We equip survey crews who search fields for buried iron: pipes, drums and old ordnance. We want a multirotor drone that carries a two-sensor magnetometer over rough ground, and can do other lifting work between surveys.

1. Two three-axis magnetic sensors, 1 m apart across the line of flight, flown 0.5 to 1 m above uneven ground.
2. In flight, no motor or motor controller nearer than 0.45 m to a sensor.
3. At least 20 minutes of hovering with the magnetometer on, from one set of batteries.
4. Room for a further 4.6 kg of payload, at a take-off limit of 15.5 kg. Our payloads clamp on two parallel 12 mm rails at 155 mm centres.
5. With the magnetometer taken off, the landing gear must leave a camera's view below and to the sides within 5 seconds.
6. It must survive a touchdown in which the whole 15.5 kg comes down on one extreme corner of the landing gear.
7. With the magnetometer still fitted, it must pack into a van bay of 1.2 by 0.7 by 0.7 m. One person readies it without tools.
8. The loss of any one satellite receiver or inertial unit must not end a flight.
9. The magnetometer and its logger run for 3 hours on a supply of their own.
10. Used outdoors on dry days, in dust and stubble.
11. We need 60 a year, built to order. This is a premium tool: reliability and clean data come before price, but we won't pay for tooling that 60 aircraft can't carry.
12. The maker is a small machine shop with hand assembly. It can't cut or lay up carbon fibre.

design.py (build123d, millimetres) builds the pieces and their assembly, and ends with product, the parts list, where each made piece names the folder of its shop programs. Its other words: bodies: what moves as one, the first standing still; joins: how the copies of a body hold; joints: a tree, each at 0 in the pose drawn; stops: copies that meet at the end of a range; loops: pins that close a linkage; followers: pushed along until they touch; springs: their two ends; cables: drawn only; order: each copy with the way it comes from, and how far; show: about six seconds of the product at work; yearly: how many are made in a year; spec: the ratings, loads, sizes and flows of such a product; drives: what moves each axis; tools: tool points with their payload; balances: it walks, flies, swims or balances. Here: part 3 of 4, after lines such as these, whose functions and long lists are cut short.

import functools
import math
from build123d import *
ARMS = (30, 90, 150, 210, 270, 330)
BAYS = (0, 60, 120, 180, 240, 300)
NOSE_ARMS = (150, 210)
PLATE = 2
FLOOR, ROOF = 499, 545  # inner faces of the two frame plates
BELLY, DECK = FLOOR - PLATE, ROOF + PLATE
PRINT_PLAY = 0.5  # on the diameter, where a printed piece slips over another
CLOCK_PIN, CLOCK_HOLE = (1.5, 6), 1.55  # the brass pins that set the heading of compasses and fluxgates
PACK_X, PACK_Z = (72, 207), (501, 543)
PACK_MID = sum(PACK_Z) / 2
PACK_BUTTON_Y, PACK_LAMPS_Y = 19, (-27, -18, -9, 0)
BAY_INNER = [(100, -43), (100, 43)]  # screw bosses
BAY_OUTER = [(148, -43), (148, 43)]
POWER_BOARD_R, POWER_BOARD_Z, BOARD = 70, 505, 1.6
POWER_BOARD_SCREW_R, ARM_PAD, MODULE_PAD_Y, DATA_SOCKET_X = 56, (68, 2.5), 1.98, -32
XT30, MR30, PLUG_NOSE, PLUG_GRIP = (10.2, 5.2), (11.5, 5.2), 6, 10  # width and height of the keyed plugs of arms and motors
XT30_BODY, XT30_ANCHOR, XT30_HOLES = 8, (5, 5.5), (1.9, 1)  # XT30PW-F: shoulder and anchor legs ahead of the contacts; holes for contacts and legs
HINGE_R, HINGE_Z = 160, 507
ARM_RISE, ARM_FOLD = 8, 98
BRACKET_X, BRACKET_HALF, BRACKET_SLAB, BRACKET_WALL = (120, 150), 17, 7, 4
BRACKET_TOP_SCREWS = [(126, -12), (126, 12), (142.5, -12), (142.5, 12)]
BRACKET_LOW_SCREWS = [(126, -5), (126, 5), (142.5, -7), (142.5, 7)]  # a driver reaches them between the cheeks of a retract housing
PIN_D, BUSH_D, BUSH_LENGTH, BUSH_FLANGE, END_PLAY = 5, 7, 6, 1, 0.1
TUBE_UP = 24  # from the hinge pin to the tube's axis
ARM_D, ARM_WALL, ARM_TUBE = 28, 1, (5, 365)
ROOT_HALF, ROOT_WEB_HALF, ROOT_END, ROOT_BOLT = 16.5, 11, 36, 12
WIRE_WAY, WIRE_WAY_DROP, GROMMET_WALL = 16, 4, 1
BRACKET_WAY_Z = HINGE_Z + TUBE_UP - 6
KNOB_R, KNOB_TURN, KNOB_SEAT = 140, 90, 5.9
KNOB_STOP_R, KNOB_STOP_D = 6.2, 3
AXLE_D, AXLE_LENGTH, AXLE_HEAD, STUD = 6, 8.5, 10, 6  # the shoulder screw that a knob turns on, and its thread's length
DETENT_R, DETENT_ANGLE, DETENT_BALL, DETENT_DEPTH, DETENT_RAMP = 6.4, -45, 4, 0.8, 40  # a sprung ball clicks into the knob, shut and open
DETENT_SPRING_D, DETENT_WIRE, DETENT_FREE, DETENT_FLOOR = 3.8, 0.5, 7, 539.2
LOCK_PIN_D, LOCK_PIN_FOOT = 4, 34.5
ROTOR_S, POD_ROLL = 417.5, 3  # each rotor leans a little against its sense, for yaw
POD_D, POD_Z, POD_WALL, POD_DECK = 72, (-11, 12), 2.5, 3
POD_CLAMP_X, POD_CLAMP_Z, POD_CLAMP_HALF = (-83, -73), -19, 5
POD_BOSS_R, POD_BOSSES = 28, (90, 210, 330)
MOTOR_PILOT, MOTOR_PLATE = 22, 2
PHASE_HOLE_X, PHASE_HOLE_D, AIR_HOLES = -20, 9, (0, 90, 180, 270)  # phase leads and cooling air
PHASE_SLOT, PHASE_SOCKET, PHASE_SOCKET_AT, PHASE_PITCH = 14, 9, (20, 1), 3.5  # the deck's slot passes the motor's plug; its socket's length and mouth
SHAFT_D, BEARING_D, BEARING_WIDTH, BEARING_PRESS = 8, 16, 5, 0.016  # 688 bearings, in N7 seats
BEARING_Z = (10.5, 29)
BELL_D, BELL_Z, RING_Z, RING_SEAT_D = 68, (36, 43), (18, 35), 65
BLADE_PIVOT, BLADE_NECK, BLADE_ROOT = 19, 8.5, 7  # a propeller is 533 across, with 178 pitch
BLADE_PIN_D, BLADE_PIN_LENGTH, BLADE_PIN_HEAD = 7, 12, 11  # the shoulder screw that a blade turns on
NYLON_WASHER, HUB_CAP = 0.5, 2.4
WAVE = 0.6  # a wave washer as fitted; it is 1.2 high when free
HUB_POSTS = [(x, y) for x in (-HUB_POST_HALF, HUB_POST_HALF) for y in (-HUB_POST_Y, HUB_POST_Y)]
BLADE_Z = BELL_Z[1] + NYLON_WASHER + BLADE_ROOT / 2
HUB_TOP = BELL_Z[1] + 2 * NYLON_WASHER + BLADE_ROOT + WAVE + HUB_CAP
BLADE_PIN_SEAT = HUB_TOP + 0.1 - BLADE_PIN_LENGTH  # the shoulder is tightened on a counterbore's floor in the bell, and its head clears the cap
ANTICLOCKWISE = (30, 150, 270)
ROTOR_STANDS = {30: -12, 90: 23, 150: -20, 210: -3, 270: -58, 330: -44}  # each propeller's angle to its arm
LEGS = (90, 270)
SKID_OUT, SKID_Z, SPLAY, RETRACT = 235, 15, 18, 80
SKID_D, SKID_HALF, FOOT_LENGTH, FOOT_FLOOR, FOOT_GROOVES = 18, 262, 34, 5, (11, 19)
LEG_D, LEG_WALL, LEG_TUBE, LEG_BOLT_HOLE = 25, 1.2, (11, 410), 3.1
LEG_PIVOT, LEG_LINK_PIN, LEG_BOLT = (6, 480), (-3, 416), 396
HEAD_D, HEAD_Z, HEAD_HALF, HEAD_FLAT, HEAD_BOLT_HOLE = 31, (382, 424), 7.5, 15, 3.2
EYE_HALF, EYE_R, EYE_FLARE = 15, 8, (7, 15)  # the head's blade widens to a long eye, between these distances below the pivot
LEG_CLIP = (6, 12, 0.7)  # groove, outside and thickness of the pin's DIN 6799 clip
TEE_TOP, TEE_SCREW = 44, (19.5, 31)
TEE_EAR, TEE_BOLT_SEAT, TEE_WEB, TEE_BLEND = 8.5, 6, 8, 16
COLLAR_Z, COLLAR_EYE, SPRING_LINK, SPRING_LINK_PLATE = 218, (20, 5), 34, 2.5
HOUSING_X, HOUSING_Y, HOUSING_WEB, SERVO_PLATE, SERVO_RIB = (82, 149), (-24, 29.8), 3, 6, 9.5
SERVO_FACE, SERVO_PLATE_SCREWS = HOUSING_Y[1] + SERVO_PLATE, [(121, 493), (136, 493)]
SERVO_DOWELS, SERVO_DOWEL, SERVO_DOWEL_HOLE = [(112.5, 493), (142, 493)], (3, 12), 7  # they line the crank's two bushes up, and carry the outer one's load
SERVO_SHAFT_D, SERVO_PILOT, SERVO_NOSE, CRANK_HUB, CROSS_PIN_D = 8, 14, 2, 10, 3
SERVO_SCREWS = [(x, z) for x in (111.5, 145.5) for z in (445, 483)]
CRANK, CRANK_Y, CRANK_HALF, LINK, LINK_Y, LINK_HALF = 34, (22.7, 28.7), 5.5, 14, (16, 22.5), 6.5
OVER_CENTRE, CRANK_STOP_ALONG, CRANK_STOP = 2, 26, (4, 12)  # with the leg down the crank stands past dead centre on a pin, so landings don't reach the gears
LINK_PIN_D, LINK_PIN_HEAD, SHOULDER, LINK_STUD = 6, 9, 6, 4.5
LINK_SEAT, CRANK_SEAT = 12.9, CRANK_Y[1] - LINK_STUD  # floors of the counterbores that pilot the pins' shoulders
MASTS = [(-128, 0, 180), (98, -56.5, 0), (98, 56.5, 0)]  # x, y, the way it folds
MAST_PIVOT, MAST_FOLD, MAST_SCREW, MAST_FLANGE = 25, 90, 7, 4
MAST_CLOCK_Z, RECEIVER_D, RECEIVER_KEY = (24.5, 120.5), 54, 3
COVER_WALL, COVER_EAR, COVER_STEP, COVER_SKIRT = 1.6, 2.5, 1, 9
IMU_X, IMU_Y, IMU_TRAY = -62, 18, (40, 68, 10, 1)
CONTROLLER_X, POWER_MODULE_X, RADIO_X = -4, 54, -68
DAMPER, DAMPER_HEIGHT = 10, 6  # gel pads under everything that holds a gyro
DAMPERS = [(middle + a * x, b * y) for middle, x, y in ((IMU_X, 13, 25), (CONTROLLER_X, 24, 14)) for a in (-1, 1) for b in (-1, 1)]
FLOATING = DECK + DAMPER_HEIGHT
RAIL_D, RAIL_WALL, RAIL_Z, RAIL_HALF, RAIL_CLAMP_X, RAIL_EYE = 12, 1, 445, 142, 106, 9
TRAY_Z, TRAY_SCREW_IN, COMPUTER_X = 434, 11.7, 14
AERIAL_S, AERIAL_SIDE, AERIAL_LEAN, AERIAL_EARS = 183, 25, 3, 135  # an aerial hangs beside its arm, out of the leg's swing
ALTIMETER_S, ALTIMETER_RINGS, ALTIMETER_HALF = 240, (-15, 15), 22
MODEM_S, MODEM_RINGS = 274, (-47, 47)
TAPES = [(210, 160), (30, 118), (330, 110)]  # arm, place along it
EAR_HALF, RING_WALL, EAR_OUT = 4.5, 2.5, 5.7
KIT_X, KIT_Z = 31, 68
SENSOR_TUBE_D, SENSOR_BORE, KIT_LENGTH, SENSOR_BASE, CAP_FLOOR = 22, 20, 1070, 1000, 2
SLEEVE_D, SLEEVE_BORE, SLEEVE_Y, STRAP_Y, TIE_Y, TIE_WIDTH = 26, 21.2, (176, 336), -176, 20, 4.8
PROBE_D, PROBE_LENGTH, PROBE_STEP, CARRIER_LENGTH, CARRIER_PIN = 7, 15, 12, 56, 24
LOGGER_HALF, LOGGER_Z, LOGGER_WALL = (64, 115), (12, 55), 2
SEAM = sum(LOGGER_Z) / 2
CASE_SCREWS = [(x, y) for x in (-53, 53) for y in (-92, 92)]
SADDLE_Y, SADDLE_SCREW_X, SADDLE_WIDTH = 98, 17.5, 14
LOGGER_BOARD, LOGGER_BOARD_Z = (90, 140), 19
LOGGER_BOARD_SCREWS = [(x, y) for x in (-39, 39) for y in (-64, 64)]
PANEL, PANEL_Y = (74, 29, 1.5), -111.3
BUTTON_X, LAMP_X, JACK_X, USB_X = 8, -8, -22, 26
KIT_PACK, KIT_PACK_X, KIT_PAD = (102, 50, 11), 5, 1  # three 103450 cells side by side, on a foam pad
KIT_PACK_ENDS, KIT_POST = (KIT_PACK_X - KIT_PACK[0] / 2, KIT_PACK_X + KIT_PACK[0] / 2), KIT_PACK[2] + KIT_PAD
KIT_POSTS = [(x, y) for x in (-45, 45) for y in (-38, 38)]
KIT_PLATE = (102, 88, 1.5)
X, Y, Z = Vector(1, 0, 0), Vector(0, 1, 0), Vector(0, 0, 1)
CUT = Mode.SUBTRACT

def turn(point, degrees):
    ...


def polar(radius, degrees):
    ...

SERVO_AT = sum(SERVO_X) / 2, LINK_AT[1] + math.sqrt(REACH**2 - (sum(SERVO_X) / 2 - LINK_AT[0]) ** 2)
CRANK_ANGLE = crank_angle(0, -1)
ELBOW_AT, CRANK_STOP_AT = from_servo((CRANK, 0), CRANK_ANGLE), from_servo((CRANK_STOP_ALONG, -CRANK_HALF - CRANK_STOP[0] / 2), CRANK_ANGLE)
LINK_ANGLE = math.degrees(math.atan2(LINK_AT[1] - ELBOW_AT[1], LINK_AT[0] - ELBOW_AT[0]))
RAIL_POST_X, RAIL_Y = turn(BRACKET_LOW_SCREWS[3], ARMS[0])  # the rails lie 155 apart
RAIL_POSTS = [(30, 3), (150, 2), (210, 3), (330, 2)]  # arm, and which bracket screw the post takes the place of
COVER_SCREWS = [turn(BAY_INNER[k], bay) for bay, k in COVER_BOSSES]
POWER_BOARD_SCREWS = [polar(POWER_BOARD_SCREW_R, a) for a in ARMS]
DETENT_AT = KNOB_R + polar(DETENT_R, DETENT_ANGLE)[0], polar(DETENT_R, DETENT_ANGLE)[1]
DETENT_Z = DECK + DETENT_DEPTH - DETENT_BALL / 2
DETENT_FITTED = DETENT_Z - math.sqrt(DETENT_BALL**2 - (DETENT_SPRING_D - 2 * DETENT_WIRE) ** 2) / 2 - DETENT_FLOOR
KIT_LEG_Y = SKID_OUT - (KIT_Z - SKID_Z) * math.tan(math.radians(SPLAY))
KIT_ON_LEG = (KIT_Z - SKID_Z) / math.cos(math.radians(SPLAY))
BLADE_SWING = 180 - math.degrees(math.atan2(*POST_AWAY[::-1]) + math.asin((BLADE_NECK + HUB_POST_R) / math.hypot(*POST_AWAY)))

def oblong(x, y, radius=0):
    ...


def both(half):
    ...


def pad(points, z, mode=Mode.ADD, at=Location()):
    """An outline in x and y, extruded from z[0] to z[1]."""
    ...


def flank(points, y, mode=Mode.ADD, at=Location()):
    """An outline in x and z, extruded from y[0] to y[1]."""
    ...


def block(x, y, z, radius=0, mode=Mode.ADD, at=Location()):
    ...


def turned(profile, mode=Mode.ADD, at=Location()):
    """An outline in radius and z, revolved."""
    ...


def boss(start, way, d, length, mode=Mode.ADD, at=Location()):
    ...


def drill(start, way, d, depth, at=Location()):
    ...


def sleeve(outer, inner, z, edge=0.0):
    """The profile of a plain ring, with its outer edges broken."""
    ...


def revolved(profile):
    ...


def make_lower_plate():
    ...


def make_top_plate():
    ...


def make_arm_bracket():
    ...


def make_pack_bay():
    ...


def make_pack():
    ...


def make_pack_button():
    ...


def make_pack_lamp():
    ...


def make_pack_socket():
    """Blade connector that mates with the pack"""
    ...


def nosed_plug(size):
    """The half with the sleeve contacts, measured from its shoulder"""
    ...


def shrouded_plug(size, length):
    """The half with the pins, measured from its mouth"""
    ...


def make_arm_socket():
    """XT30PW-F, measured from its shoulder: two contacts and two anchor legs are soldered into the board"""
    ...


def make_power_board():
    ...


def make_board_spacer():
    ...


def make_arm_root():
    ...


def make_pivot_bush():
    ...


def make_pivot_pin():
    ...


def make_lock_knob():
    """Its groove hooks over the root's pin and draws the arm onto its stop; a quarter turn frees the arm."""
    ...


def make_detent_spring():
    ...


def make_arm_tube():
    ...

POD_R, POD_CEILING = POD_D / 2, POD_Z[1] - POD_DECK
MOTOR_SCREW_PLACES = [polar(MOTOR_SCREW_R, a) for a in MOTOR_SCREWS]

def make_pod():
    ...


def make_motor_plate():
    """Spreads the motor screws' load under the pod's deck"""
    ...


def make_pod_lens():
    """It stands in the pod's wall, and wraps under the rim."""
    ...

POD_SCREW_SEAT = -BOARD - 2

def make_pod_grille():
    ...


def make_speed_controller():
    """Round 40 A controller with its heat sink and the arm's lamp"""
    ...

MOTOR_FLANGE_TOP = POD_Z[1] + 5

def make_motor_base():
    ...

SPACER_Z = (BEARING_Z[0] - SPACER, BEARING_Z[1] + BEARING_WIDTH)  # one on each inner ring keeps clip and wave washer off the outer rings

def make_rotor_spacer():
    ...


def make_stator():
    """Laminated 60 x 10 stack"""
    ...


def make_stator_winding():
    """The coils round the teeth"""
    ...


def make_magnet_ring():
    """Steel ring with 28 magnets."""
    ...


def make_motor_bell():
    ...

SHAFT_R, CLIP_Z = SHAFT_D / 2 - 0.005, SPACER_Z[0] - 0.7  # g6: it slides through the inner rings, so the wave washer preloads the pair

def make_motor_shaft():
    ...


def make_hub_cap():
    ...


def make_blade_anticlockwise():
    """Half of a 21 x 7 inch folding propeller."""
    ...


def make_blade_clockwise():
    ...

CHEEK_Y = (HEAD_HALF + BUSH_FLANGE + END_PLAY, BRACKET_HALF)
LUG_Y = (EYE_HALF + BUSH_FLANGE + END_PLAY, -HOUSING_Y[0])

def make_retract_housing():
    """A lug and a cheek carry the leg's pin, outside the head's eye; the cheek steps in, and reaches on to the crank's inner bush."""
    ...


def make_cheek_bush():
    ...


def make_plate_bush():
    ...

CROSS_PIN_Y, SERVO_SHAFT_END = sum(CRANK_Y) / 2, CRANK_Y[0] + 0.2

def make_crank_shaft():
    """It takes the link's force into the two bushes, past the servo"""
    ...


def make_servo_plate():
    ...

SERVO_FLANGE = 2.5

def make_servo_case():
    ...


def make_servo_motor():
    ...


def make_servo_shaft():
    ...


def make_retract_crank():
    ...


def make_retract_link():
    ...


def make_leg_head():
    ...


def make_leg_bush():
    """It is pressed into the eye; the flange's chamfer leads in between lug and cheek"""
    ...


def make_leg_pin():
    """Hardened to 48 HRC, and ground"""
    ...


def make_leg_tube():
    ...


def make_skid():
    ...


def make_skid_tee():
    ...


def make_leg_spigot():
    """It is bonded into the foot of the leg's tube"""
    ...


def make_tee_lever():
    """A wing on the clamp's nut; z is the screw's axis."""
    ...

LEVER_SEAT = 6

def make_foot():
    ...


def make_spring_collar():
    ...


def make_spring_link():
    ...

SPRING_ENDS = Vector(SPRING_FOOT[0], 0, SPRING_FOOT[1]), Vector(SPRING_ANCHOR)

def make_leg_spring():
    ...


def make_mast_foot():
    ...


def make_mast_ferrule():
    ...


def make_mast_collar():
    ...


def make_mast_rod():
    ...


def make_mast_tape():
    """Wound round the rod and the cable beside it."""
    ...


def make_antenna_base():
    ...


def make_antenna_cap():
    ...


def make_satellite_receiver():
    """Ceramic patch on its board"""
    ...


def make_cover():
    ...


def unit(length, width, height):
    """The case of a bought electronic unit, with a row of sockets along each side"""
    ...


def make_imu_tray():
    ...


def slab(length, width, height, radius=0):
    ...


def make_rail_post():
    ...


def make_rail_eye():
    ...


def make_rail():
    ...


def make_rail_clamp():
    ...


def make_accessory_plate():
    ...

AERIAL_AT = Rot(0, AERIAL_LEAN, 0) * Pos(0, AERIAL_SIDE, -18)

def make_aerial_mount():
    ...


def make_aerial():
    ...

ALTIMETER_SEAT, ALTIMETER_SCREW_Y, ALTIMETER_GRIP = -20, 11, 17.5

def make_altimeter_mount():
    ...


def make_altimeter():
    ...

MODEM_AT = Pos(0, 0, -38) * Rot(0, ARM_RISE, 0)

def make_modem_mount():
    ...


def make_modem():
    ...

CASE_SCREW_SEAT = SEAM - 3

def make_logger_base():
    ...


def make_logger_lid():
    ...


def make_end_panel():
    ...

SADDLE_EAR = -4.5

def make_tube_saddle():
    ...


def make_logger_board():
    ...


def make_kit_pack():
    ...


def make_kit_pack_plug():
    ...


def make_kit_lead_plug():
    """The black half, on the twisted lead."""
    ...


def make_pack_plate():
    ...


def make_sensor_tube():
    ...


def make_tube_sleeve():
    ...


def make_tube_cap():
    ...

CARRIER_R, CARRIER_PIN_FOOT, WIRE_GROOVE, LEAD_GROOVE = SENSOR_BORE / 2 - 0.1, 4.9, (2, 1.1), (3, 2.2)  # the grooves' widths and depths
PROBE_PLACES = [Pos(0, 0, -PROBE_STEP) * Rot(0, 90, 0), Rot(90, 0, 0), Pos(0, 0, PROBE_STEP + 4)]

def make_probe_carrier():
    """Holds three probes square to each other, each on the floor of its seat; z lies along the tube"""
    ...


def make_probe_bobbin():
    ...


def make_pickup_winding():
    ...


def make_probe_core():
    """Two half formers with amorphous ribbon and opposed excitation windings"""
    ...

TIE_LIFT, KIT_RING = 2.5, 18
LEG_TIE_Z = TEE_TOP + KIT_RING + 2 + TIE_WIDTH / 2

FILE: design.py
def make_kit_collar_far():
    """A ring that stands on the tee, with a tongue that is tied to the leg and a cradle for the tube's sleeve; measured from where the leg's axis passes the tube."""
    leg = Rot(SPLAY, 0, 0)
    r, reach = SLEEVE_D / 2, TIE_Y + TIE_WIDTH / 2 + 1.5
    foot = TEE_TOP - KIT_ON_LEG
    with BuildPart() as tongue:
        boss((TIE_LIFT, 0, foot), Z, LEG_D, KIT_RING + TIE_WIDTH + 3)
        block((-20, 8), both(20), (foot, 30), mode=CUT)
    with BuildPart() as collar:
        boss((KIT_X - TIE_LIFT, -reach, 0), Y, SLEEVE_D, 2 * reach)
        block((KIT_X - 7, 60), both(40), both(20), mode=CUT)
        boss((0, 0, foot), Z, LEG_D + 2 * TIE_LIFT + 0.4, KIT_RING, at=leg)
        add(leg * tongue.part)
        block((10, KIT_X - 9), both(7), (-6, 6), at=leg)
        drill((KIT_X, -40, 0), Y, 2 * r, 80)
        drill((0, 0, -20), Z, LEG_D + PRINT_PLAY, 40, leg)
    return collar.part


def make_kit_collar_near():
    return mirror(make_kit_collar_far(), Plane.XZ)


def cable_tie(d):
    """Round a tube of that size, and the cradle on its -x side."""
    r = d / 2
    with BuildPart() as tie:
        flank(oblong((-r - TIE_LIFT - 1.2, r + 1.2), both(r + 1.2), r + 1.2), both(TIE_WIDTH / 2))
        block((-4, 2), both(3.8), (r + 0.4, r + 5.5), 1)
        flank(oblong((-r - TIE_LIFT, r), both(r), r), both(TIE_WIDTH), CUT)
    return tie.part


# Standard parts
def screw(standard, d, length):
    head = {"ISO4762": {3: (5.5, 3)}, "ISO7380": {3: (5.7, 1.65)}, "TAPPING": {2.2: (4.2, 1.83), 2.9: (5.5, 2.41)}}[standard][d]
    r, high = head[0] / 2, head[1]
    tip = [(0.1 * d, -length), (d / 2, 0.8 * d - length)] if standard == "TAPPING" else [(0.38 * d, -length), (d / 2, 0.12 * d - length)]
    crown = {"ISO4762": [(r, high, 0.3)], "ISO7380": [(r, 0.15 * high), (0.75 * r, 0.72 * high, 0.5 * d), (0.42 * r, high)], "TAPPING": [(r, high, 0.55 * high)]}[standard]
    with BuildPart() as piece:
        turned([(0, -length), *tip, (d / 2, 0), (r, 0), *crown, (0, high)])
        pad([polar((0.48 if standard == "ISO4762" else 0.36) * d, a) for a in range(0, 360, 60)], (0.42 * high, high), CUT)
    return piece.part


def nut(d, flats, high, ring=0.0):
    with BuildPart() as piece:
        pad([polar(flats / math.sqrt(3), a) for a in range(0, 360, 60)], (0, high))
        if ring:
            boss((0, 0, high), Z, flats - 0.4, ring)
        drill((0, 0, 0), Z, d, high + ring)
    return piece.part


def e_clip(groove, outside, thick):
    with BuildPart() as piece:
        turned(sleeve(outside, groove, (0, thick)))
        pad([(0, -0.42 * groove), (outside, -0.55 * groove), (outside, 0.55 * groove), (0, 0.42 * groove)], (0, thick), CUT)
    return piece.part


def dowel(d, length):
    return revolved(sleeve(d, 0, (0, length), d / 10))


def ring(outer, inner, length):
    return revolved(sleeve(outer, inner, (0, length)))


def bearing_rings():
    """The outer ring with its balls, which are drawn as one bead, and the inner ring with its race."""
    middle, race = BEARING_WIDTH / 2, SHAFT_D / 2 + 1
    bead = lambda r, play: [(r, middle - 0.8 - play), (race - play, middle - 0.5 - play), (race - play, middle + 0.5 + play), (r, middle + 0.8 + play)]
    outer = [(5.5, 0), *bead(5.5, 0), (5.5, BEARING_WIDTH), (BEARING_D / 2, BEARING_WIDTH), (BEARING_D / 2, 0)]
    inner = [(SHAFT_D / 2, 0), (5.3, 0), (5.3, middle - 0.7), *bead(5.3, 0.02)[1:3], (5.3, middle + 0.7), (5.3, BEARING_WIDTH), (SHAFT_D / 2, BEARING_WIDTH)]
    return revolved(outer), revolved(inner)


def grommet(hole, length):
    """A rubber liner with one flange, which lies below z = 0"""
    r = hole / 2
    return revolved([(r - GROMMET_WALL, -1), (r + 0.4, -1), (r + 0.4, 0), (r, 0), (r, length), (r - GROMMET_WALL, length)])


def shoulder_screw(d, length, head, thread, stud):
    """With a low head."""
    r, end = d / 2 - 0.02, -length - stud
    with BuildPart() as piece:
        turned([(0, end), (thread / 2 - 0.4, end), (thread / 2, end + 0.4), (thread / 2, -length), (r, -length), (r, 0), (head / 2, 0), (head / 2, 2, 0.6), (0, 2)])
        pad([polar(0.29 * d, a) for a in range(0, 360, 60)], (-0.5, 2), CUT)
    return piece.part


def ball(d):
    with BuildPart() as piece:
        Sphere(d / 2)
    return piece.part


def hexagon_bolt(d, length, flats, high):
    with BuildPart() as piece:
        pad([polar(flats / math.sqrt(3), a) for a in range(30, 390, 60)], (0, high))
        turned([(0, -length), (0.38 * d, -length), (d / 2, 0.12 * d - length), (d / 2, 0), (0, 0)])
    return piece.part


def make_record_button():
    return revolved([(0, -16), (5, -16), (5, -10), (6, -10), (6, 0), (7, 0), (7, 1.5), (5.2, 1.5), (5.2, 5, 1.5), (0, 5)])


def make_status_lamp():
    with BuildPart() as lamp:
        turned([(0, 0), (1.9, 0), (1.9, 1), (1.5, 1), (1.5, 5.16, 1.4), (0, 5.16)])
        for x in both(1.25):
            block((x - 0.25, x + 0.25), both(0.25), (-4, 0))
    return lamp.part


def make_power_jack():
    return revolved([(0, -13), (3.25, -13), (3.25, -8), (4, -8), (4, 0), (5, 0), (5, 2), (2.8, 2), (2.8, -7), (0, -7)])


def make_power_plug():
    return revolved([(0, -7), (2.8, -7), (2.8, 2), (4.5, 2), (4.5, 11, 1), (2, 15), (0, 15)])


def make_usb_socket():
    with BuildPart() as socket:
        block(both(4.45), both(2.45), (-10, 0), 1)
        block(both(5.5), both(4), (0, 1), 1)
        block(both(3.5), both(1), (-5, 1), mode=CUT)
    return socket.part


# Where the pieces stand
HERE, FLIP, TO_X, TO_Y, FROM_Y = Location(), Rot(180, 0, 0), Rot(0, 90, 0), Rot(-90, 0, 0), Rot(90, 0, 0)
RADIAL = [Rot(0, 0, a) for a in ARMS]
BAY = [Rot(0, 0, a) for a in BAYS]
KNOB = [at * Pos(KNOB_R, 0, DECK) for at in RADIAL]
ROOT = [at * Pos(HINGE_R, 0, HINGE_Z) * Rot(0, -ARM_RISE, 0) for at in RADIAL]
TUBE = [at * Pos(0, 0, TUBE_UP) for at in ROOT]
POD = [at * Pos(ROTOR_S, 0, 0) * Rot(POD_ROLL if a in ANTICLOCKWISE else -POD_ROLL, 0, 0) for at, a in zip(TUBE, ARMS)]
ROTOR = [at * Rot(0, 0, ROTOR_STANDS[a]) for at, a in zip(POD, ARMS)]
BLADE = [at * Rot(0, 0, half) * Pos(BLADE_PIVOT, 0, BLADE_Z) for at in ROTOR for half in (0, 180)]
SIDE = [Rot(0, 0, a) for a in LEGS]
LEG = [at * Pos(SKID_OUT, 0, SKID_Z) * Rot(0, -SPLAY, 0) for at in SIDE]
LEG_HINGE = [at * Pos(LEG_PIVOT[0], 0, LEG_PIVOT[1]) for at in LEG]
CRANK_AT = [at * Pos(SERVO_AT[0], 0, SERVO_AT[1]) * Rot(0, -CRANK_ANGLE, 0) for at in SIDE]
LINK_PLACE = [at * Pos(ELBOW_AT[0], 0, ELBOW_AT[1]) * Rot(0, -LINK_ANGLE, 0) for at in SIDE]
LEVER = [at * Pos(TEE_SCREW[0], -TEE_EAR, TEE_SCREW[1]) * Rot(0, 100, 0) * FROM_Y for at in LEG]
COLLAR = [at * Pos(0, 0, COLLAR_Z) for at in LEG]
SPRING_EYE = [at * Pos(COLLAR_EYE[0], 0, COLLAR_EYE[1]) for at in COLLAR]
MAST_FOOT_AT = [Pos(x, y, DECK) * Rot(0, 0, way) for x, y, way in MASTS]
MAST = [at * Pos(0, 0, MAST_PIVOT) for at in MAST_FOOT_AT]
ANTENNAS = [Pos(x, y, DECK + MAST_PIVOT) for x, y, _ in MASTS]  # all three face the same way
ARM_PLUGS = [at * Pos(ARM_PAD[0] + XT30_BODY, 0, POWER_BOARD_Z + BOARD + XT30[1] / 2) for at in RADIAL]
PHASE_PLUGS = [at * Pos(*PHASE_SOCKET_AT, MR30[1] / 2) * Rot(0, 0, 90) for at in POD]
OUTLET = Pos(-38, -88, 462) * Rot(0, -90, 0)
RAIL_EYES = [Pos(*turn(BRACKET_LOW_SCREWS[k], a), RAIL_Z) for a, k in RAIL_POSTS]
RAIL_CLAMPS = [Rot(0, 0, way) * Pos(x, RAIL_Y, RAIL_Z) for way in (0, 180) for x in both(RAIL_CLAMP_X)]
AERIALS = [TUBE[ARMS.index(a)] * Pos(AERIAL_S, 0, 0) for a in LEGS]
ALTIMETER = TUBE[ARMS.index(210)] * Pos(ALTIMETER_S, 0, 0)
MODEM_MOUNT = TUBE[ARMS.index(30)] * Pos(MODEM_S, 0, 0)
ARM_RINGS = [*[at * Rot(AERIAL_EARS, 0, 0) for at in AERIALS], *[ALTIMETER * Pos(x, 0, 0) for x in ALTIMETER_RINGS], *[MODEM_MOUNT * Pos(x, 0, 0) for x in MODEM_RINGS]]
RING_EARS = [at * Pos(0, 0, ARM_D / 2 + EAR_OUT) for at in ARM_RINGS] + [at * Pos(-LEG_D / 2 - EAR_OUT, 0, 0) for at in COLLAR]
KIT = Pos(KIT_X, 0, KIT_Z)
KIT_ENDS = [KIT * Rot(0, 0, way) for way in (0, 180)]
LEG_TIES = [Pos(0, side * KIT_LEG_Y, KIT_Z) * Rot(side * SPLAY, 0, 0) * Pos(0, 0, LEG_TIE_Z - KIT_ON_LEG) * Rot(0, 0, 180) * TO_Y for side in (1, -1)]
CARRIERS = [KIT * Pos(0, y, 0) * TO_Y for y in (SENSOR_BASE / 2, -SENSOR_BASE / 2)]
PROBES = [at * place for at in CARRIERS for place in PROBE_PLACES]
PANEL_AT = KIT * Pos(0, PANEL_Y, SEAM) * FROM_Y
LID = KIT * Pos(0, 0, LOGGER_Z[1])
TRAY_TOP = FLOATING + IMU_TRAY[3]
LOW_SCREWS = [(a, k) for a in ARMS for k in range(4) if a not in LEGS and (a, k) not in RAIL_POSTS]
LOW_BAY_SCREWS = [turn(p, a) for a in BAYS for p in BAY_INNER + BAY_OUTER]


def point(at, x=0, y=0, z=0):
    return [round(v, 3) for v in (at * Pos(x, y, z)).position]


def way(at, x, y, z):
    return [round(v, 5) for v in ((at * Pos(x, y, z)).position - at.position).normalized()]


if __name__ == "__main__":
    bracket, bay, pack, pack_button, pack_lamp, pack_socket = make_arm_bracket(), make_pack_bay(), make_pack(), make_pack_button(), make_pack_lamp(), make_pack_socket()
    root, bush, pin, knob, arm_tube, spacer = make_arm_root(), make_pivot_bush(), make_pivot_pin(), make_lock_knob(), make_arm_tube(), make_board_spacer()
    pod, lens, grille, controller, motor_base = make_pod(), make_pod_lens(), make_pod_grille(), make_speed_controller(), make_motor_base()
    stator, winding, magnets, bell, shaft, hub_cap = make_stator(), make_stator_winding(), make_magnet_ring(), make_motor_bell(), make_motor_shaft(), make_hub_cap()
    motor_plate, rotor_spacer, anticlockwise, clockwise = make_motor_plate(), make_rotor_spacer(), make_blade_anticlockwise(), make_blade_clockwise()
    housing, servo, servo_motor, servo_shaft, crank, link = make_retract_housing(), make_servo_case(), make_servo_motor(), make_servo_shaft(), make_retract_crank(), make_retract_link()
    servo_plate, servo_dowel, crank_stop, clock_pin = make_servo_plate(), dowel(*SERVO_DOWEL), dowel(*CRANK_STOP), dowel(*CLOCK_PIN)
    crank_shaft, cheek_bush, plate_bush = make_crank_shaft(), make_cheek_bush(), make_plate_bush()
    detent_ball, detent_spring, mast_tape = ball(DETENT_BALL), make_detent_spring(), make_mast_tape()
    arm_socket, arm_plug, phase_socket, phase_plug = make_arm_socket(), shrouded_plug(XT30, PLUG_GRIP), shrouded_plug(MR30, PHASE_SOCKET), nosed_plug(MR30)
    leg_bush, leg_pin, leg_clip = make_leg_bush(), make_leg_pin(), e_clip(*LEG_CLIP)
    head, leg_tube, leg_spigot, skid, tee, lever, foot = make_leg_head(), make_leg_tube(), make_leg_spigot(), make_skid(), make_skid_tee(), make_tee_lever(), make_foot()
    collar, spring_link, spring, link_pin = make_spring_collar(), make_spring_link(), make_leg_spring(), shoulder_screw(LINK_PIN_D, SHOULDER, LINK_PIN_HEAD, 4, LINK_STUD)
    mast_foot, ferrule, mast_collar, mast_rod = make_mast_foot(), make_mast_ferrule(), make_mast_collar(), make_mast_rod()
    antenna_base, antenna_cap, receiver = make_antenna_base(), make_antenna_cap(), make_satellite_receiver()
    post, eye, rail, rail_clamp, aerial_mount, aerial = make_rail_post(), make_rail_eye(), make_rail(), make_rail_clamp(), make_aerial_mount(), make_aerial()
    tube_sleeve, tube_cap, carrier, bobbin, pickup, core = make_tube_sleeve(), make_tube_cap(), make_probe_carrier(), make_probe_bobbin(), make_pickup_winding(), make_probe_core()
    saddle, tie, leg_tie, imu, tape = make_tube_saddle(), cable_tie(SLEEVE_D), cable_tie(LEG_D), unit(34, 26, 20), ring(ARM_D + 0.8, ARM_D + 0.05, 20)
    damper, blade_screw = slab(DAMPER, DAMPER, DAMPER_HEIGHT), shoulder_screw(BLADE_PIN_D, BLADE_PIN_LENGTH, BLADE_PIN_HEAD, 5, STUD)
    m3 = {n: screw("ISO7380", 3, n) for n in (6, 8, 10, 14, 16, 20, 25, 35)}
    cap_m3 = {n: screw("ISO4762", 3, n) for n in (12, 14, 16, 40)}
    axle, tee_bolt = shoulder_screw(AXLE_D, AXLE_LENGTH, AXLE_HEAD, 5, STUD), hexagon_bolt(4, 25, 7, 2.8)
    tapping, long_tapping, small_tapping, board_tapping = screw("TAPPING", 2.9, 9.5), screw("TAPPING", 2.9, 13), screw("TAPPING", 2.2, 9.5), screw("TAPPING", 2.2, 6.5)
    m3_nut, lock_nut, m4_nut, post_nut = nut(3, 5.5, 2.4), nut(3, 5.5, 2.4, 1.6), nut(4, 7, 3.2), nut(3, 5.5, KIT_POST)
    pin_clip, shaft_clip, stop_pin, lock_pin, mast_pin = e_clip(3.2, 7, 0.6), e_clip(6, 12, 0.7), dowel(KNOB_STOP_D, 12), dowel(LOCK_PIN_D, 12), dowel(2, 8)
    outer_ring, inner_ring = bearing_rings()
    wave_washer, nylon_washer, cross_pin = ring(AXLE_HEAD, AXLE_D + 0.2, WAVE), ring(13, BLADE_PIN_D + 0.2, NYLON_WASHER), dowel(CROSS_PIN_D, 2 * CRANK_HUB)
    preload_washer, blade_spring = ring(11, SHAFT_D + 0.2, WAVE), ring(12, BLADE_PIN_D + 0.2, WAVE)
    bracket_grommet, root_grommet, phase_grommet = grommet(WIRE_WAY, BRACKET_WALL - 0.2), grommet(WIRE_WAY, 11), grommet(PHASE_HOLE_D, MOTOR_FLANGE_TOP - POD_Z[1])
    assembly = Compound(children=[
        HERE * make_lower_plate(),  # Lower plate-1
        HERE * make_top_plate(),  # Top plate-1
        *[at * bracket for at in RADIAL],  # Arm bracket
        *[at * Pos(BRACKET_X[1] - BRACKET_WALL, 0, BRACKET_WAY_Z) * TO_X * bracket_grommet for at in RADIAL],  # Bracket grommet
        *[at * Pos(*p, DECK) * m3[8] for at in RADIAL for p in BRACKET_TOP_SCREWS],  # Top bracket screw
        *[Pos(*turn(BRACKET_LOW_SCREWS[k], a), BELLY) * FLIP * m3[8] for a, k in LOW_SCREWS],  # Low bracket screw
        *[at * bay for at in BAY],  # Pack bay
        *[at * Pos(*p, DECK) * tapping for at in BAY for p in BAY_OUTER],  # Top bay screw
        *[Pos(*p, BELLY) * FLIP * tapping for p in LOW_BAY_SCREWS],  # Low bay screw
        *[at * pack for at in BAY],  # Flight pack
        *[at * Pos(PACK_X[1], PACK_BUTTON_Y, PACK_MID) * TO_X * pack_button for at in BAY],  # Pack button
        *[at * Pos(PACK_X[1], y, PACK_MID) * pack_lamp for at in BAY for y in PACK_LAMPS_Y],  # Pack lamp
        Pos(0, 0, POWER_BOARD_Z) * make_power_board(),  # Power board-1
        *[at * pack_socket for at in BAY],  # Pack socket
        *[at * arm_socket for at in ARM_PLUGS],  # Arm socket
        *[at * arm_plug for at in ARM_PLUGS],  # Arm plug
        OUTLET * nosed_plug(XT30),  # Outlet plug-1
        *[Pos(*p, FLOOR) * spacer for p in POWER_BOARD_SCREWS],  # Board spacer
        *[Pos(*p, BELLY) * FLIP * m3[14] for p in POWER_BOARD_SCREWS],  # Power board screw
        *[Pos(*p, POWER_BOARD_Z + BOARD) * lock_nut for p in POWER_BOARD_SCREWS],  # Power board nut
        *[at * knob for at in KNOB],  # Lock knob
        *[at * Pos(0, 0, KNOB_SEAT) * wave_washer for at in KNOB],  # Knob washer
        *[at * Pos(0, 0, AXLE_LENGTH - PLATE) * axle for at in KNOB],  # Knob screw
        *[at * Pos(-KNOB_STOP_R, 0, -PLATE - BRACKET_SLAB) * stop_pin for at in KNOB],  # Knob stop
        *[at * Pos(*DETENT_AT, DETENT_FLOOR) * detent_spring for at in RADIAL],  # Detent spring
        *[at * Pos(*DETENT_AT, DETENT_Z) * detent_ball for at in RADIAL],  # Detent ball
        *[at * root for at in ROOT],  # Arm root
        *[at * flip * Pos(0, -ROOT_WEB_HALF - BUSH_FLANGE, 0) * TO_Y * bush for at in ROOT for flip in (HERE, FLIP)],  # Pivot bush
        *[at * Pos(0, -BRACKET_HALF, 0) * TO_Y * pin for at in ROOT],  # Pivot pin
        *[at * Pos(0, BRACKET_HALF + END_PLAY, 0) * TO_Y * Rot(0, 0, 180) * pin_clip for at in ROOT],  # Pin clip
        *[at * Pos(0, 0, LOCK_PIN_FOOT) * lock_pin for at in ROOT],  # Lock pin
        *[at * Pos(ARM_TUBE[0], 0, -WIRE_WAY_DROP) * Rot(0, -90, 0) * root_grommet for at in TUBE],  # Root grommet
        *[at * (HERE if a in ANTICLOCKWISE else FLIP) * arm_tube for at, a in zip(TUBE, ARMS)],  # Arm tube
        *[at * Pos(ROOT_BOLT, -ROOT_HALF, 0) * FROM_Y * cap_m3[40] for at in TUBE],  # Root bolt
        *[at * Pos(ROOT_BOLT, ROOT_HALF, 0) * TO_Y * lock_nut for at in TUBE],  # Root nut
        *[at * pod for at, a in zip(POD, ARMS) if a not in NOSE_ARMS],  # Pod
        *[at * pod for at, a in zip(POD, ARMS) if a in NOSE_ARMS],  # Nose pod
        *[at * Pos(x, -POD_CLAMP_HALF, POD_CLAMP_Z) * FROM_Y * cap_m3[16] for at in POD for x in POD_CLAMP_X],  # Pod clamp screw
        *[at * Pos(x, POD_CLAMP_HALF, POD_CLAMP_Z) * TO_Y * lock_nut for at in POD for x in POD_CLAMP_X],  # Pod clamp nut
        *[at * lens for at in POD],  # Pod lens
        *[at * controller for at in POD],  # Speed controller
        *[at * Rot(0, 180, 0) * phase_socket for at in PHASE_PLUGS],  # Phase socket
        *[at * phase_plug for at in PHASE_PLUGS],  # Phase plug
        *[at * grille for at in POD],  # Pod grille
        *[at * Pos(*polar(POD_BOSS_R, a), POD_SCREW_SEAT) * FLIP * small_tapping for at in POD for a in POD_BOSSES],  # Grille screw
        *[at * motor_base for at in POD],  # Motor base
        *[at * motor_plate for at in POD],  # Motor plate
        *[at * Pos(*p, POD_CEILING - MOTOR_PLATE) * FLIP * m3[10] for at in POD for p in MOTOR_SCREW_PLACES],  # Motor screw
        *[at * Pos(0, 0, z) * outer_ring for at in POD for z in BEARING_Z],  # Bearing outer ring
        *[at * Pos(0, 0, z) * inner_ring for at in POD for z in BEARING_Z],  # Bearing inner ring
        *[at * Pos(PHASE_HOLE_X, 0, MOTOR_FLANGE_TOP) * FLIP * phase_grommet for at in POD],  # Phase grommet
        *[at * stator for at in POD],  # Stator
        *[at * winding for at in POD],  # Stator winding
        *[at * magnets for at in ROTOR],  # Magnet ring
        *[at * bell for at in ROTOR],  # Motor bell
        *[at * shaft for at in ROTOR],  # Motor shaft
        *[at * Pos(0, 0, z) * rotor_spacer for at in ROTOR for z in SPACER_Z],  # Rotor spacer
        *[at * Pos(0, 0, BELL_Z[0] - WAVE) * preload_washer for at in ROTOR],  # Preload washer
        *[at * Pos(0, 0, CLIP_Z) * shaft_clip for at in ROTOR],  # Shaft clip
        *[at * hub_cap for at in ROTOR],  # Hub cap
        *[at * Pos(*p, HUB_TOP) * m3[16] for at in ROTOR for p in HUB_POSTS],  # Hub screw
        *[at * Pos(x, 0, BLADE_PIN_SEAT + BLADE_PIN_LENGTH) * blade_screw for at in ROTOR for x in both(BLADE_PIVOT)],  # Blade screw
        *[at * Pos(0, 0, -BLADE_ROOT / 2 - NYLON_WASHER) * nylon_washer for at in BLADE],  # Lower blade washer
        *[at * Pos(0, 0, BLADE_ROOT / 2) * nylon_washer for at in BLADE],  # Upper blade washer
        *[at * Pos(0, 0, BLADE_ROOT / 2 + NYLON_WASHER) * blade_spring for at in BLADE],  # Blade wave washer
        *[at * anticlockwise for k, at in enumerate(BLADE) if ARMS[k // 2] in ANTICLOCKWISE],  # Anticlockwise blade
        *[at * clockwise for k, at in enumerate(BLADE) if ARMS[k // 2] not in ANTICLOCKWISE],  # Clockwise blade
        *[at * housing for at in SIDE],  # Retract housing
        *[at * Pos(*p, BELLY - HOUSING_WEB) * FLIP * cap_m3[12] for at in SIDE for p in BRACKET_LOW_SCREWS],  # Housing screw
        *[at * Pos(SERVO_AT[0], CHEEK_Y[1] + BUSH_FLANGE, SERVO_AT[1]) * FROM_Y * cheek_bush for at in SIDE],  # Cheek bush
        *[at * servo_plate for at in SIDE],  # Servo plate
        *[at * Pos(SERVO_AT[0], HOUSING_Y[1] - BUSH_FLANGE, SERVO_AT[1]) * TO_Y * plate_bush for at in SIDE],  # Plate bush
        *[at * Pos(x, SERVO_FACE, z) * TO_Y * m3[14] for at in SIDE for x, z in SERVO_PLATE_SCREWS],  # Servo plate screw
        *[at * Pos(x, SERVO_FACE, z) * FROM_Y * servo_dowel for at in SIDE for x, z in SERVO_DOWELS],  # Servo dowel
        *[at * Pos(CRANK_STOP_AT[0], SERVO_FACE, CRANK_STOP_AT[1]) * FROM_Y * crank_stop for at in SIDE],  # Crank stop
        *[at * servo for at in SIDE],  # Servo case
        *[at * servo_motor for at in SIDE],  # Servo motor
        *[at * servo_shaft for at in CRANK_AT],  # Servo shaft
        *[at * Pos(x, SERVO_FACE + SERVO_FLANGE, z) * TO_Y * m3[8] for at in SIDE for x, z in SERVO_SCREWS],  # Servo screw
        *[at * crank for at in CRANK_AT],  # Retract crank
        *[at * TO_Y * crank_shaft for at in CRANK_AT],  # Crank shaft
        *[at * Pos(0, CROSS_PIN_Y, -CRANK_HUB) * cross_pin for at in CRANK_AT],  # Cross pin

        *[at * Pos(CRANK, CRANK_SEAT - SHOULDER, 0) * FROM_Y * link_pin for at in CRANK_AT],  # Crank pin
        *[at * link for at in LINK_PLACE],  # Retract link
        *[at * Pos(LEG_LINK_PIN[0], LINK_SEAT + SHOULDER, LEG_LINK_PIN[1]) * TO_Y * link_pin for at in LEG],  # Link pin
        *[at * head for at in LEG],  # Leg head
        *[at * flip * Pos(0, -EYE_HALF - BUSH_FLANGE, 0) * TO_Y * leg_bush for at in LEG_HINGE for flip in (HERE, FLIP)],  # Leg bush
        *[at * Pos(0, -LUG_Y[1], 0) * TO_Y * leg_pin for at in LEG_HINGE],  # Leg pin
        *[at * Pos(0, LUG_Y[1] + END_PLAY, 0) * TO_Y * Rot(0, 0, 180) * leg_clip for at in LEG_HINGE],  # Leg clip
        *[at * Pos(HEAD_FLAT, 0, LEG_BOLT) * TO_X * m3[35] for at in LEG],  # Leg bolt
        *[at * Pos(-HEAD_FLAT, 0, LEG_BOLT) * Rot(0, -90, 0) * lock_nut for at in LEG],  # Leg nut
        *[at * leg_tube for at in LEG],  # Leg tube
        *[at * leg_spigot for at in LEG],  # Leg spigot
        *[at * tee for at in LEG],  # Skid tee
        *[at * Pos(TEE_SCREW[0], TEE_BOLT_SEAT, TEE_SCREW[1]) * TO_Y * tee_bolt for at in LEG],  # Tee bolt
        *[at * lever for at in LEVER],  # Tee lever
        *[at * Pos(0, 0, LEVER_SEAT) * Rot(0, 0, 30) * m4_nut for at in LEVER],  # Lever nut
        *[at * TO_Y * skid for at in LEG],  # Skid
        *[at * flip * Pos(0, -SKID_HALF - FOOT_FLOOR, 0) * TO_Y * foot for at in LEG for flip in (HERE, FLIP)],  # Foot
        *[at * collar for at in COLLAR],  # Spring collar
        *[at * Rot(0, -90, 0) * FROM_Y * spring_link for at in SPRING_EYE],  # Spring link
        *[at * Pos(0, -SPRING_LINK_PLATE / 2, 0) * FROM_Y * tapping for at in SPRING_EYE],  # Spring link screw
        *[at * Plane(SPRING_ENDS[0], z_dir=SPRING_ENDS[1] - SPRING_ENDS[0]).location * spring for at in SIDE],  # Leg spring
        *[at * Pos(0, -EAR_HALF, 0) * FROM_Y * cap_m3[14] for at in RING_EARS],  # Ring screw
        *[at * Pos(0, EAR_HALF, 0) * TO_Y * lock_nut for at in RING_EARS],  # Ring nut
        *[at * mast_foot for at in MAST_FOOT_AT],  # Mast foot
        *[at * Pos(0, y, -PLATE) * FLIP * m3[6] for at in MAST_FOOT_AT for y in both(MAST_SCREW)],  # Mast screw
        *[at * Pos(0, -4, 0) * TO_Y * mast_pin for at in MAST],  # Mast pin
        *[at * ferrule for at in MAST],  # Mast ferrule
        *[at * mast_collar for at in MAST],  # Mast collar
        *[at * mast_rod for at in MAST],  # Mast rod
        *[at * Pos(0, -CLOCK_PIN[1] / 2, z) * TO_Y * clock_pin for at in MAST for z in MAST_CLOCK_Z],  # Mast clocking pin
        *[at * Rot(0, 0, 180 * (at.position.Y > 0)) * mast_tape for at in ANTENNAS],  # Mast tape
        *[at * antenna_base for at in ANTENNAS],  # Antenna base
        *[at * receiver for at in ANTENNAS],  # Satellite receiver
        *[at * antenna_cap for at in MAST],  # Antenna cap
        HERE * make_cover(),  # Cover-1
        *[Pos(*p, DECK + COVER_EAR) * long_tapping for p in COVER_SCREWS],  # Cover screw
        *[Pos(*p, DECK) * damper for p in DAMPERS],  # Gel damper
        Pos(CONTROLLER_X, 0, FLOATING) * unit(64, 42, 20),  # Flight controller-1
        Pos(POWER_MODULE_X, 0, DECK) * Rot(0, 0, 90) * unit(51, 34, 14),  # Power module-1
        Pos(IMU_X, 0, FLOATING) * make_imu_tray(),  # Inertial tray-1
        *[Pos(IMU_X, y, TRAY_TOP) * imu for y in both(IMU_Y)],  # Inertial unit
        Pos(RADIO_X, 0, BELLY) * FLIP * unit(68, 48, 21),  # Radio-1
        *[at * Pos(0, 0, RAIL_EYE) * post for at in RAIL_EYES],  # Rail post
        *[at * eye for at in RAIL_EYES],  # Rail eye
        *[at * Pos(0, 0, -RAIL_EYE) * FLIP * m3[25] for at in RAIL_EYES],  # Rail screw
        *[Pos(0, y, RAIL_Z) * TO_X * rail for y in both(RAIL_Y)],  # Rail
        *[at * rail_clamp for at in RAIL_CLAMPS],  # Rail clamp
        *[at * Pos(0, -TRAY_SCREW_IN, TRAY_Z - RAIL_Z) * FLIP * m3[20] for at in RAIL_CLAMPS],  # Rail clamp screw
        *[at * Pos(0, -TRAY_SCREW_IN, EAR_HALF) * lock_nut for at in RAIL_CLAMPS],  # Rail clamp nut
        HERE * make_accessory_plate(),  # Accessory plate-1
        Pos(COMPUTER_X, 0, TRAY_Z + PLATE) * unit(109, 69, 34),  # Onboard computer-1
        *[at * aerial_mount for at in AERIALS],  # Aerial mount
        *[at * AERIAL_AT * aerial for at in AERIALS],  # Aerial
        ALTIMETER * make_altimeter_mount(),  # Altimeter mount-1
        ALTIMETER * Pos(0, 0, ALTIMETER_SEAT) * make_altimeter(),  # Altimeter-1
        *[ALTIMETER * Pos(0, y, ALTIMETER_SEAT - ALTIMETER_GRIP) * FLIP * m3[25] for y in both(ALTIMETER_SCREW_Y)],  # Altimeter screw
        *[ALTIMETER * Pos(0, y, ALTIMETER_SEAT + 3) * lock_nut for y in both(ALTIMETER_SCREW_Y)],  # Altimeter nut
        MODEM_MOUNT * make_modem_mount(),  # Modem mount-1
        MODEM_MOUNT * MODEM_AT * make_modem(),  # Modem-1
        *[MODEM_MOUNT * MODEM_AT * Pos(x, 0, 2.5) * m3[8] for x in both(25)],  # Modem screw
        *[TUBE[ARMS.index(a)] * Pos(s - 10, 0, 0) * TO_X * tape for a, s in TAPES[:1]],  # Silver tape
        *[TUBE[ARMS.index(a)] * Pos(s - 10, 0, 0) * TO_X * tape for a, s in TAPES[1:]],  # Black tape
        KIT * make_sensor_tube(),  # Sensor tube-1
        *[at * Pos(0, SLEEVE_Y[0], 0) * TO_Y * tube_sleeve for at in KIT_ENDS],  # Tube sleeve
        *[at * Pos(0, -KIT_LENGTH / 2, 0) * TO_Y * tube_cap for at in KIT_ENDS],  # Tube cap
        *[at * carrier for at in CARRIERS],  # Probe carrier
        *[at * Pos(0, SENSOR_BASE / 2 + CARRIER_PIN, CARRIER_PIN_FOOT) * clock_pin for at in KIT_ENDS],  # Carrier pin
        *[at * bobbin for at in PROBES],  # Probe bobbin
        *[at * pickup for at in PROBES],  # Pickup winding
        *[at * core for at in PROBES],  # Probe core
        Pos(0, KIT_LEG_Y, KIT_Z) * make_kit_collar_far(),  # Far kit collar-1
        Pos(0, -KIT_LEG_Y, KIT_Z) * make_kit_collar_near(),  # Near kit collar-1
        *[KIT * Pos(0, leg + y, 0) * tie for leg in (KIT_LEG_Y, -KIT_LEG_Y) for y in both(TIE_Y)],  # Cable tie
        *[at * leg_tie for at in LEG_TIES],  # Leg tie
        KIT * Pos(0, STRAP_Y, 0) * FROM_Y * ring(SLEEVE_D + 8, SLEEVE_D, 16),  # Hook and loop strap-1
        KIT * make_logger_base(),  # Logger base-1
        KIT * make_logger_lid(),  # Logger lid-1
        *[KIT * Pos(*p, CASE_SCREW_SEAT) * FLIP * long_tapping for p in CASE_SCREWS],  # Case screw
        *[KIT * Pos(0, y, 0) * saddle for y in both(SADDLE_Y)],  # Tube saddle
        *[KIT * Pos(x, y, SADDLE_EAR) * FLIP * long_tapping for y in both(SADDLE_Y) for x in both(SADDLE_SCREW_X)],  # Saddle screw
        KIT * Pos(0, 0, LOGGER_BOARD_Z) * make_logger_board(),  # Logger board-1
        *[KIT * Pos(*p, LOGGER_BOARD_Z + BOARD) * board_tapping for p in LOGGER_BOARD_SCREWS],  # Logger board screw
        PANEL_AT * make_end_panel(),  # End panel-1
        PANEL_AT * Pos(BUTTON_X, 0, PANEL[2]) * make_record_button(),  # Record button-1
        PANEL_AT * Pos(BUTTON_X, 0, -2) * Rot(0, 0, 30) * nut(12, 14, 2),  # Button nut-1
        PANEL_AT * Pos(JACK_X, 0, -4) * nut(8, 13, 4),  # Jack nut-1
        PANEL_AT * Pos(LAMP_X, 0, -1) * make_status_lamp(),  # Status lamp-1
        PANEL_AT * Pos(JACK_X, 0, PANEL[2]) * make_power_jack(),  # Power jack-1
        PANEL_AT * Pos(JACK_X, 0, PANEL[2]) * make_power_plug(),  # Power plug-1
        PANEL_AT * Pos(USB_X, 0, PANEL[2]) * make_usb_socket(),  # USB socket-1
        LID * Pos(KIT_PACK_X, 0, 0) * slab(KIT_PACK[0] - 14, KIT_PACK[1] - 6, KIT_PAD, 3),  # Kit pack pad-1
        LID * make_kit_pack(),  # Kit pack-1
        LID * make_kit_pack_plug(),  # Kit pack plug-1
        LID * make_kit_lead_plug(),  # Kit lead plug-1
        *[LID * Pos(*p, -LOGGER_WALL) * FLIP * m3[20] for p in KIT_POSTS],  # Post screw
        *[LID * Pos(*p, 0) * post_nut for p in KIT_POSTS],  # Pack post
        LID * Pos(0, 0, KIT_POST) * make_pack_plate(),  # Pack plate-1
        *[LID * Pos(*p, KIT_POST + KIT_PLATE[2]) * m3_nut for p in KIT_POSTS],  # Pack plate nut
    ])


# The product
CARBON, BLACK, RED, ANODISED, TUBING = "#26282b plastic", "#1b1c1f plastic", "#e0282a plastic", "#17181b anodised aluminium", "#26282b anodised aluminium"
LAMINATE = "phenolic laminate"  # in the frame's box they bear about 10 MPa, in their plane
NYLON, FILLED_NYLON = "PA12", "PA6-GF30"  # sintered and moulded; at this yearly number a mould pays for the pods and the blades
ALUMINIUM, STRONG_ALUMINIUM, STAINLESS = "aluminium 6061-T6", "aluminium 7075-T6", "stainless steel 303"
PIN_STEEL = "stainless steel 420"  # the pins of arms and legs are hardened to 48 HRC, and ground
MOTOR, PACK, SERVO = "frameless brushless motor 6010, 130 rpm/V, 44 V 40 A", "lithium-polymer battery 22.2 V 4.5 Ah in a hard case, with protection and thermistor", "worm gear servo 7.4 V, 3.6 N m rated and 6 N m stalled, with position sensor"
KIT_CELLS = "lithium-ion pack 11.1 V 1950 mAh with protection and thermistor"


def made(name, material, finish, **more):
    return {name: {"folder": name.lower().replace(" ", "_"), "material": material, "finish": finish, **more}}


def bought(what, *names, **more):
    return {name: {"bought": what, **more} for name in names}


def thread(male, d, pitch, start, end):
    return {"male": male, "d": d, "pitch": pitch, "from": start, "to": end}


def nth(name, k, each=1):
    """The names of the k-th set of copies."""
    return [f"{name}-{k * each + i + 1}" for i in range(each)]


def one(name, k):
    return f"{name}-{k + 1}"


def every(name, count):
    return nth(name, 0, count)


def pod_of(k):
    nose = ARMS[k] in NOSE_ARMS
    return one("Nose pod" if nose else "Pod", [a for a in ARMS if (a in NOSE_ARMS) == nose].index(ARMS[k]))


def blades_of(k):
    return nth("Anticlockwise blade" if ARMS[k] in ANTICLOCKWISE else "Clockwise blade", k // 2, 2)


def put(names, at, direction, travel=40, **more):
    return {"put": [names] if isinstance(names, str) else names, "from": way(at, *direction), "travel": travel, **more}


def group(name, first, *steps):
    return {"group": name, "steps": [{"put": [first]}, *steps]}


def wound(names, how="wound"):
    return {"put": [names] if isinstance(names, str) else names, "in_place": how}


UP, DOWN, OUT, IN, LEFT, RIGHT = (0, 0, 1), (0, 0, -1), (1, 0, 0), (-1, 0, 0), (0, 1, 0), (0, -1, 0)
SIX, SIDES, ENDS = range(6), ("far", "near"), range(2)
TAPE_ON = {210: "Silver tape-1", 30: "Black tape-1", 330: "Black tape-2"}
MOUNT_ON = {90: ("Aerial mount-1", [0], ["Aerial-1"]), 270: ("Aerial mount-2", [1], ["Aerial-2"]),
            210: ("Altimeter mount-1", [2, 3], ["Altimeter-1", *every("Altimeter screw", 2), *every("Altimeter nut", 2)]), 30: ("Modem mount-1", [4, 5], ["Modem-1", *every("Modem screw", 2)])}


def arm_copies(k):
    names = [pod_of(k), *nth("Pivot bush", k, 2), *nth("Pod clamp screw", k, 2), *nth("Pod clamp nut", k, 2), *nth("Grille screw", k, 3), *nth("Motor screw", k, 4), *nth("Bearing outer ring", k, 2)]
    names += [one(n, k) for n in ("Arm root", "Lock pin", "Arm tube", "Root bolt", "Root nut", "Pod lens", "Speed controller", "Phase socket", "Phase plug", "Pod grille", "Motor base", "Motor plate", "Stator", "Stator winding", "Root grommet", "Phase grommet")]
    if ARMS[k] in MOUNT_ON:
        mount, rings, load = MOUNT_ON[ARMS[k]]
        names += [mount, *load, *[one(n, i) for n in ("Ring screw", "Ring nut") for i in rings]]
    return names + ([TAPE_ON[ARMS[k]]] if ARMS[k] in TAPE_ON else [])


KIT_COPIES = [f"{n}-1" for n in ("Sensor tube", "Hook and loop strap", "Logger base", "Logger lid", "Logger board", "End panel", "Record button", "Button nut", "Jack nut", "Status lamp", "Power jack", "Power plug", "USB socket",
                                 "Kit pack", "Kit pack pad", "Kit pack plug", "Kit lead plug", "Pack plate")]
KIT_COPIES += [c for n, count in (("Tube sleeve", 2), ("Tube cap", 2), ("Probe carrier", 2), ("Probe bobbin", 6), ("Pickup winding", 6), ("Probe core", 6), ("Carrier pin", 2), ("Case screw", 4), ("Tube saddle", 2),
                                  ("Saddle screw", 4), ("Logger board screw", 4), ("Post screw", 4), ("Pack post", 4), ("Pack plate nut", 4)) for c in every(n, count)]
bodies, joints, stops, loops, drives, joins, springs, followers = {"frame": ["Lower plate-1"]}, [], [], [], [], [], [], []

SIDE_ARM_FOLD = 85.2  # the two side arms come to rest on the sensor tube; they fold right down only with the kit and the legs taken off
for k in SIX:
    arm, rotor, lock, detent, n = f"arm {k + 1}", f"rotor {k + 1}", f"lock {k + 1}", f"detent {k + 1}", k + 1
    bodies[lock], bodies[detent] = [one("Lock knob", k)], [one("Detent ball", k)]
    bodies[arm] = arm_copies(k)
    bodies[rotor] = [one(name, k) for name in ("Motor bell", "Magnet ring", "Motor shaft", "Preload washer", "Shaft clip", "Hub cap")]
    bodies[rotor] += [c for name in ("Bearing inner ring", "Rotor spacer", "Blade screw", "Lower blade washer", "Upper blade washer", "Blade wave washer") for c in nth(name, k, 2)] + nth("Hub screw", k, 4)
    stowed = {lock: KNOB_TURN, rotor: 90 - ROTOR_STANDS[ARMS[k]], f"blade {n}a": 84, f"blade {n}b": -84}
    joints += [{"name": lock, "type": "hinge", "on": "frame", "moves": lock, "at": point(KNOB[k]), "axis": [0, 0, 1], "range": [0, KNOB_TURN], "holds_by": [one("Detent ball", k), one("Lock knob", k)]},
               {"name": detent, "type": "slide", "on": "frame", "moves": detent, "at": point(RADIAL[k], *DETENT_AT, DETENT_Z), "axis": [0, 0, 1], "range": [-DETENT_DEPTH - 0.2, 0]},
               {"name": f"fold {n}", "type": "hinge", "on": "frame", "moves": arm, "at": point(ROOT[k]), "axis": way(ROOT[k], *LEFT), "range": [0, ARM_FOLD], "after": stowed,
                "holds_by": [one("Lock knob", k), one("Lock pin", k)]},
               {"name": rotor, "type": "hinge", "on": arm, "moves": rotor, "at": point(POD[k], 0, 0, BEARING_Z[1]), "axis": way(POD[k], *UP)}]
    followers += [{"joint": detent, "between": [one("Detent ball", k), one("Lock knob", k)], "toward": 1}]
    springs += [{"copy": one("Detent spring", k), "from": ["frame", point(RADIAL[k], *DETENT_AT, DETENT_FLOOR)], "to": [detent, point(RADIAL[k], *DETENT_AT, DETENT_FLOOR + DETENT_FITTED)]}]
    stops += [{"joint": lock, "at": at, "between": [one("Lock knob", k), one("Knob stop", k)]} for at in (0, KNOB_TURN)]
    stops += [{"joint": f"fold {n}", "at": at, "between": [one("Arm root", k), one("Arm bracket", k)]} for at in (0, ARM_FOLD)]
    drives += [{"joint": rotor, "by": [one("Stator", k), one("Magnet ring", k)], "rated": 0.8, "peak": 1.2, "speed": 30000, "brake": False}]  # 5,000 rpm
    for i, blade in enumerate(blades_of(k)):
        name = f"blade {n}{'ab'[i]}"
        bodies[name] = [blade]
        joints += [{"name": name, "type": "hinge", "on": rotor, "moves": name, "at": point(BLADE[2 * k + i]), "axis": way(POD[k], *UP), "range": [-round(BLADE_SWING), round(BLADE_SWING)],
                    "holds_by": [one("Upper blade washer", 2 * k + i), blade]}]
        stops += [{"joint": name, "at": at, "between": [blade, one("Hub cap", k)]} for at in both(round(BLADE_SWING))]
    joins += [[one("Arm tube", k), one("Arm root", k), "glue"], [one("Lock pin", k), one("Arm root", k), "press"], [one("Knob stop", k), one("Arm bracket", k), "press"],
              [pod_of(k), one("Arm tube", k), "clamp"], [one("Pod lens", k), pod_of(k), "glue"], [one("Stator", k), one("Motor base", k), "glue"],
              [one("Magnet ring", k), one("Motor bell", k), "glue"], [one("Motor shaft", k), one("Motor bell", k), "press"], [one("Shaft clip", k), one("Motor shaft", k), "snap"],
              [one("Pack socket", k), "Power board-1", "solder"], [one("Flight pack", k), one("Pack bay", k), "snap"],
              [one("Arm socket", k), "Power board-1", "solder"], [one("Arm plug", k), one("Arm socket", k), "press"],
              [one("Phase socket", k), one("Speed controller", k), "solder"], [one("Phase plug", k), one("Phase socket", k), "press"]]
    joins += [[c, one("Flight pack", k), "glue"] for c in (one("Pack button", k), *nth("Pack lamp", k, 4))]  # a pack comes with its membrane key and light pipes bonded in
    joins += [[c, one("Arm root", k), "press"] for c in nth("Pivot bush", k, 2)] + [[c, one("Motor base", k), "press"] for c in nth("Bearing outer ring", k, 2)]
    joins += [[one(f"{name} grommet", k), one(holder, k), "press"] for name, holder in (("Bracket", "Arm bracket"), ("Root", "Arm root"), ("Phase", "Motor base"))]
    if ARMS[k] in MOUNT_ON:
        joins += [[MOUNT_ON[ARMS[k]][0], one("Arm tube", k), "clamp"]]
    if ARMS[k] in TAPE_ON:
        joins += [[TAPE_ON[ARMS[k]], one("Arm tube", k), "glue"]]
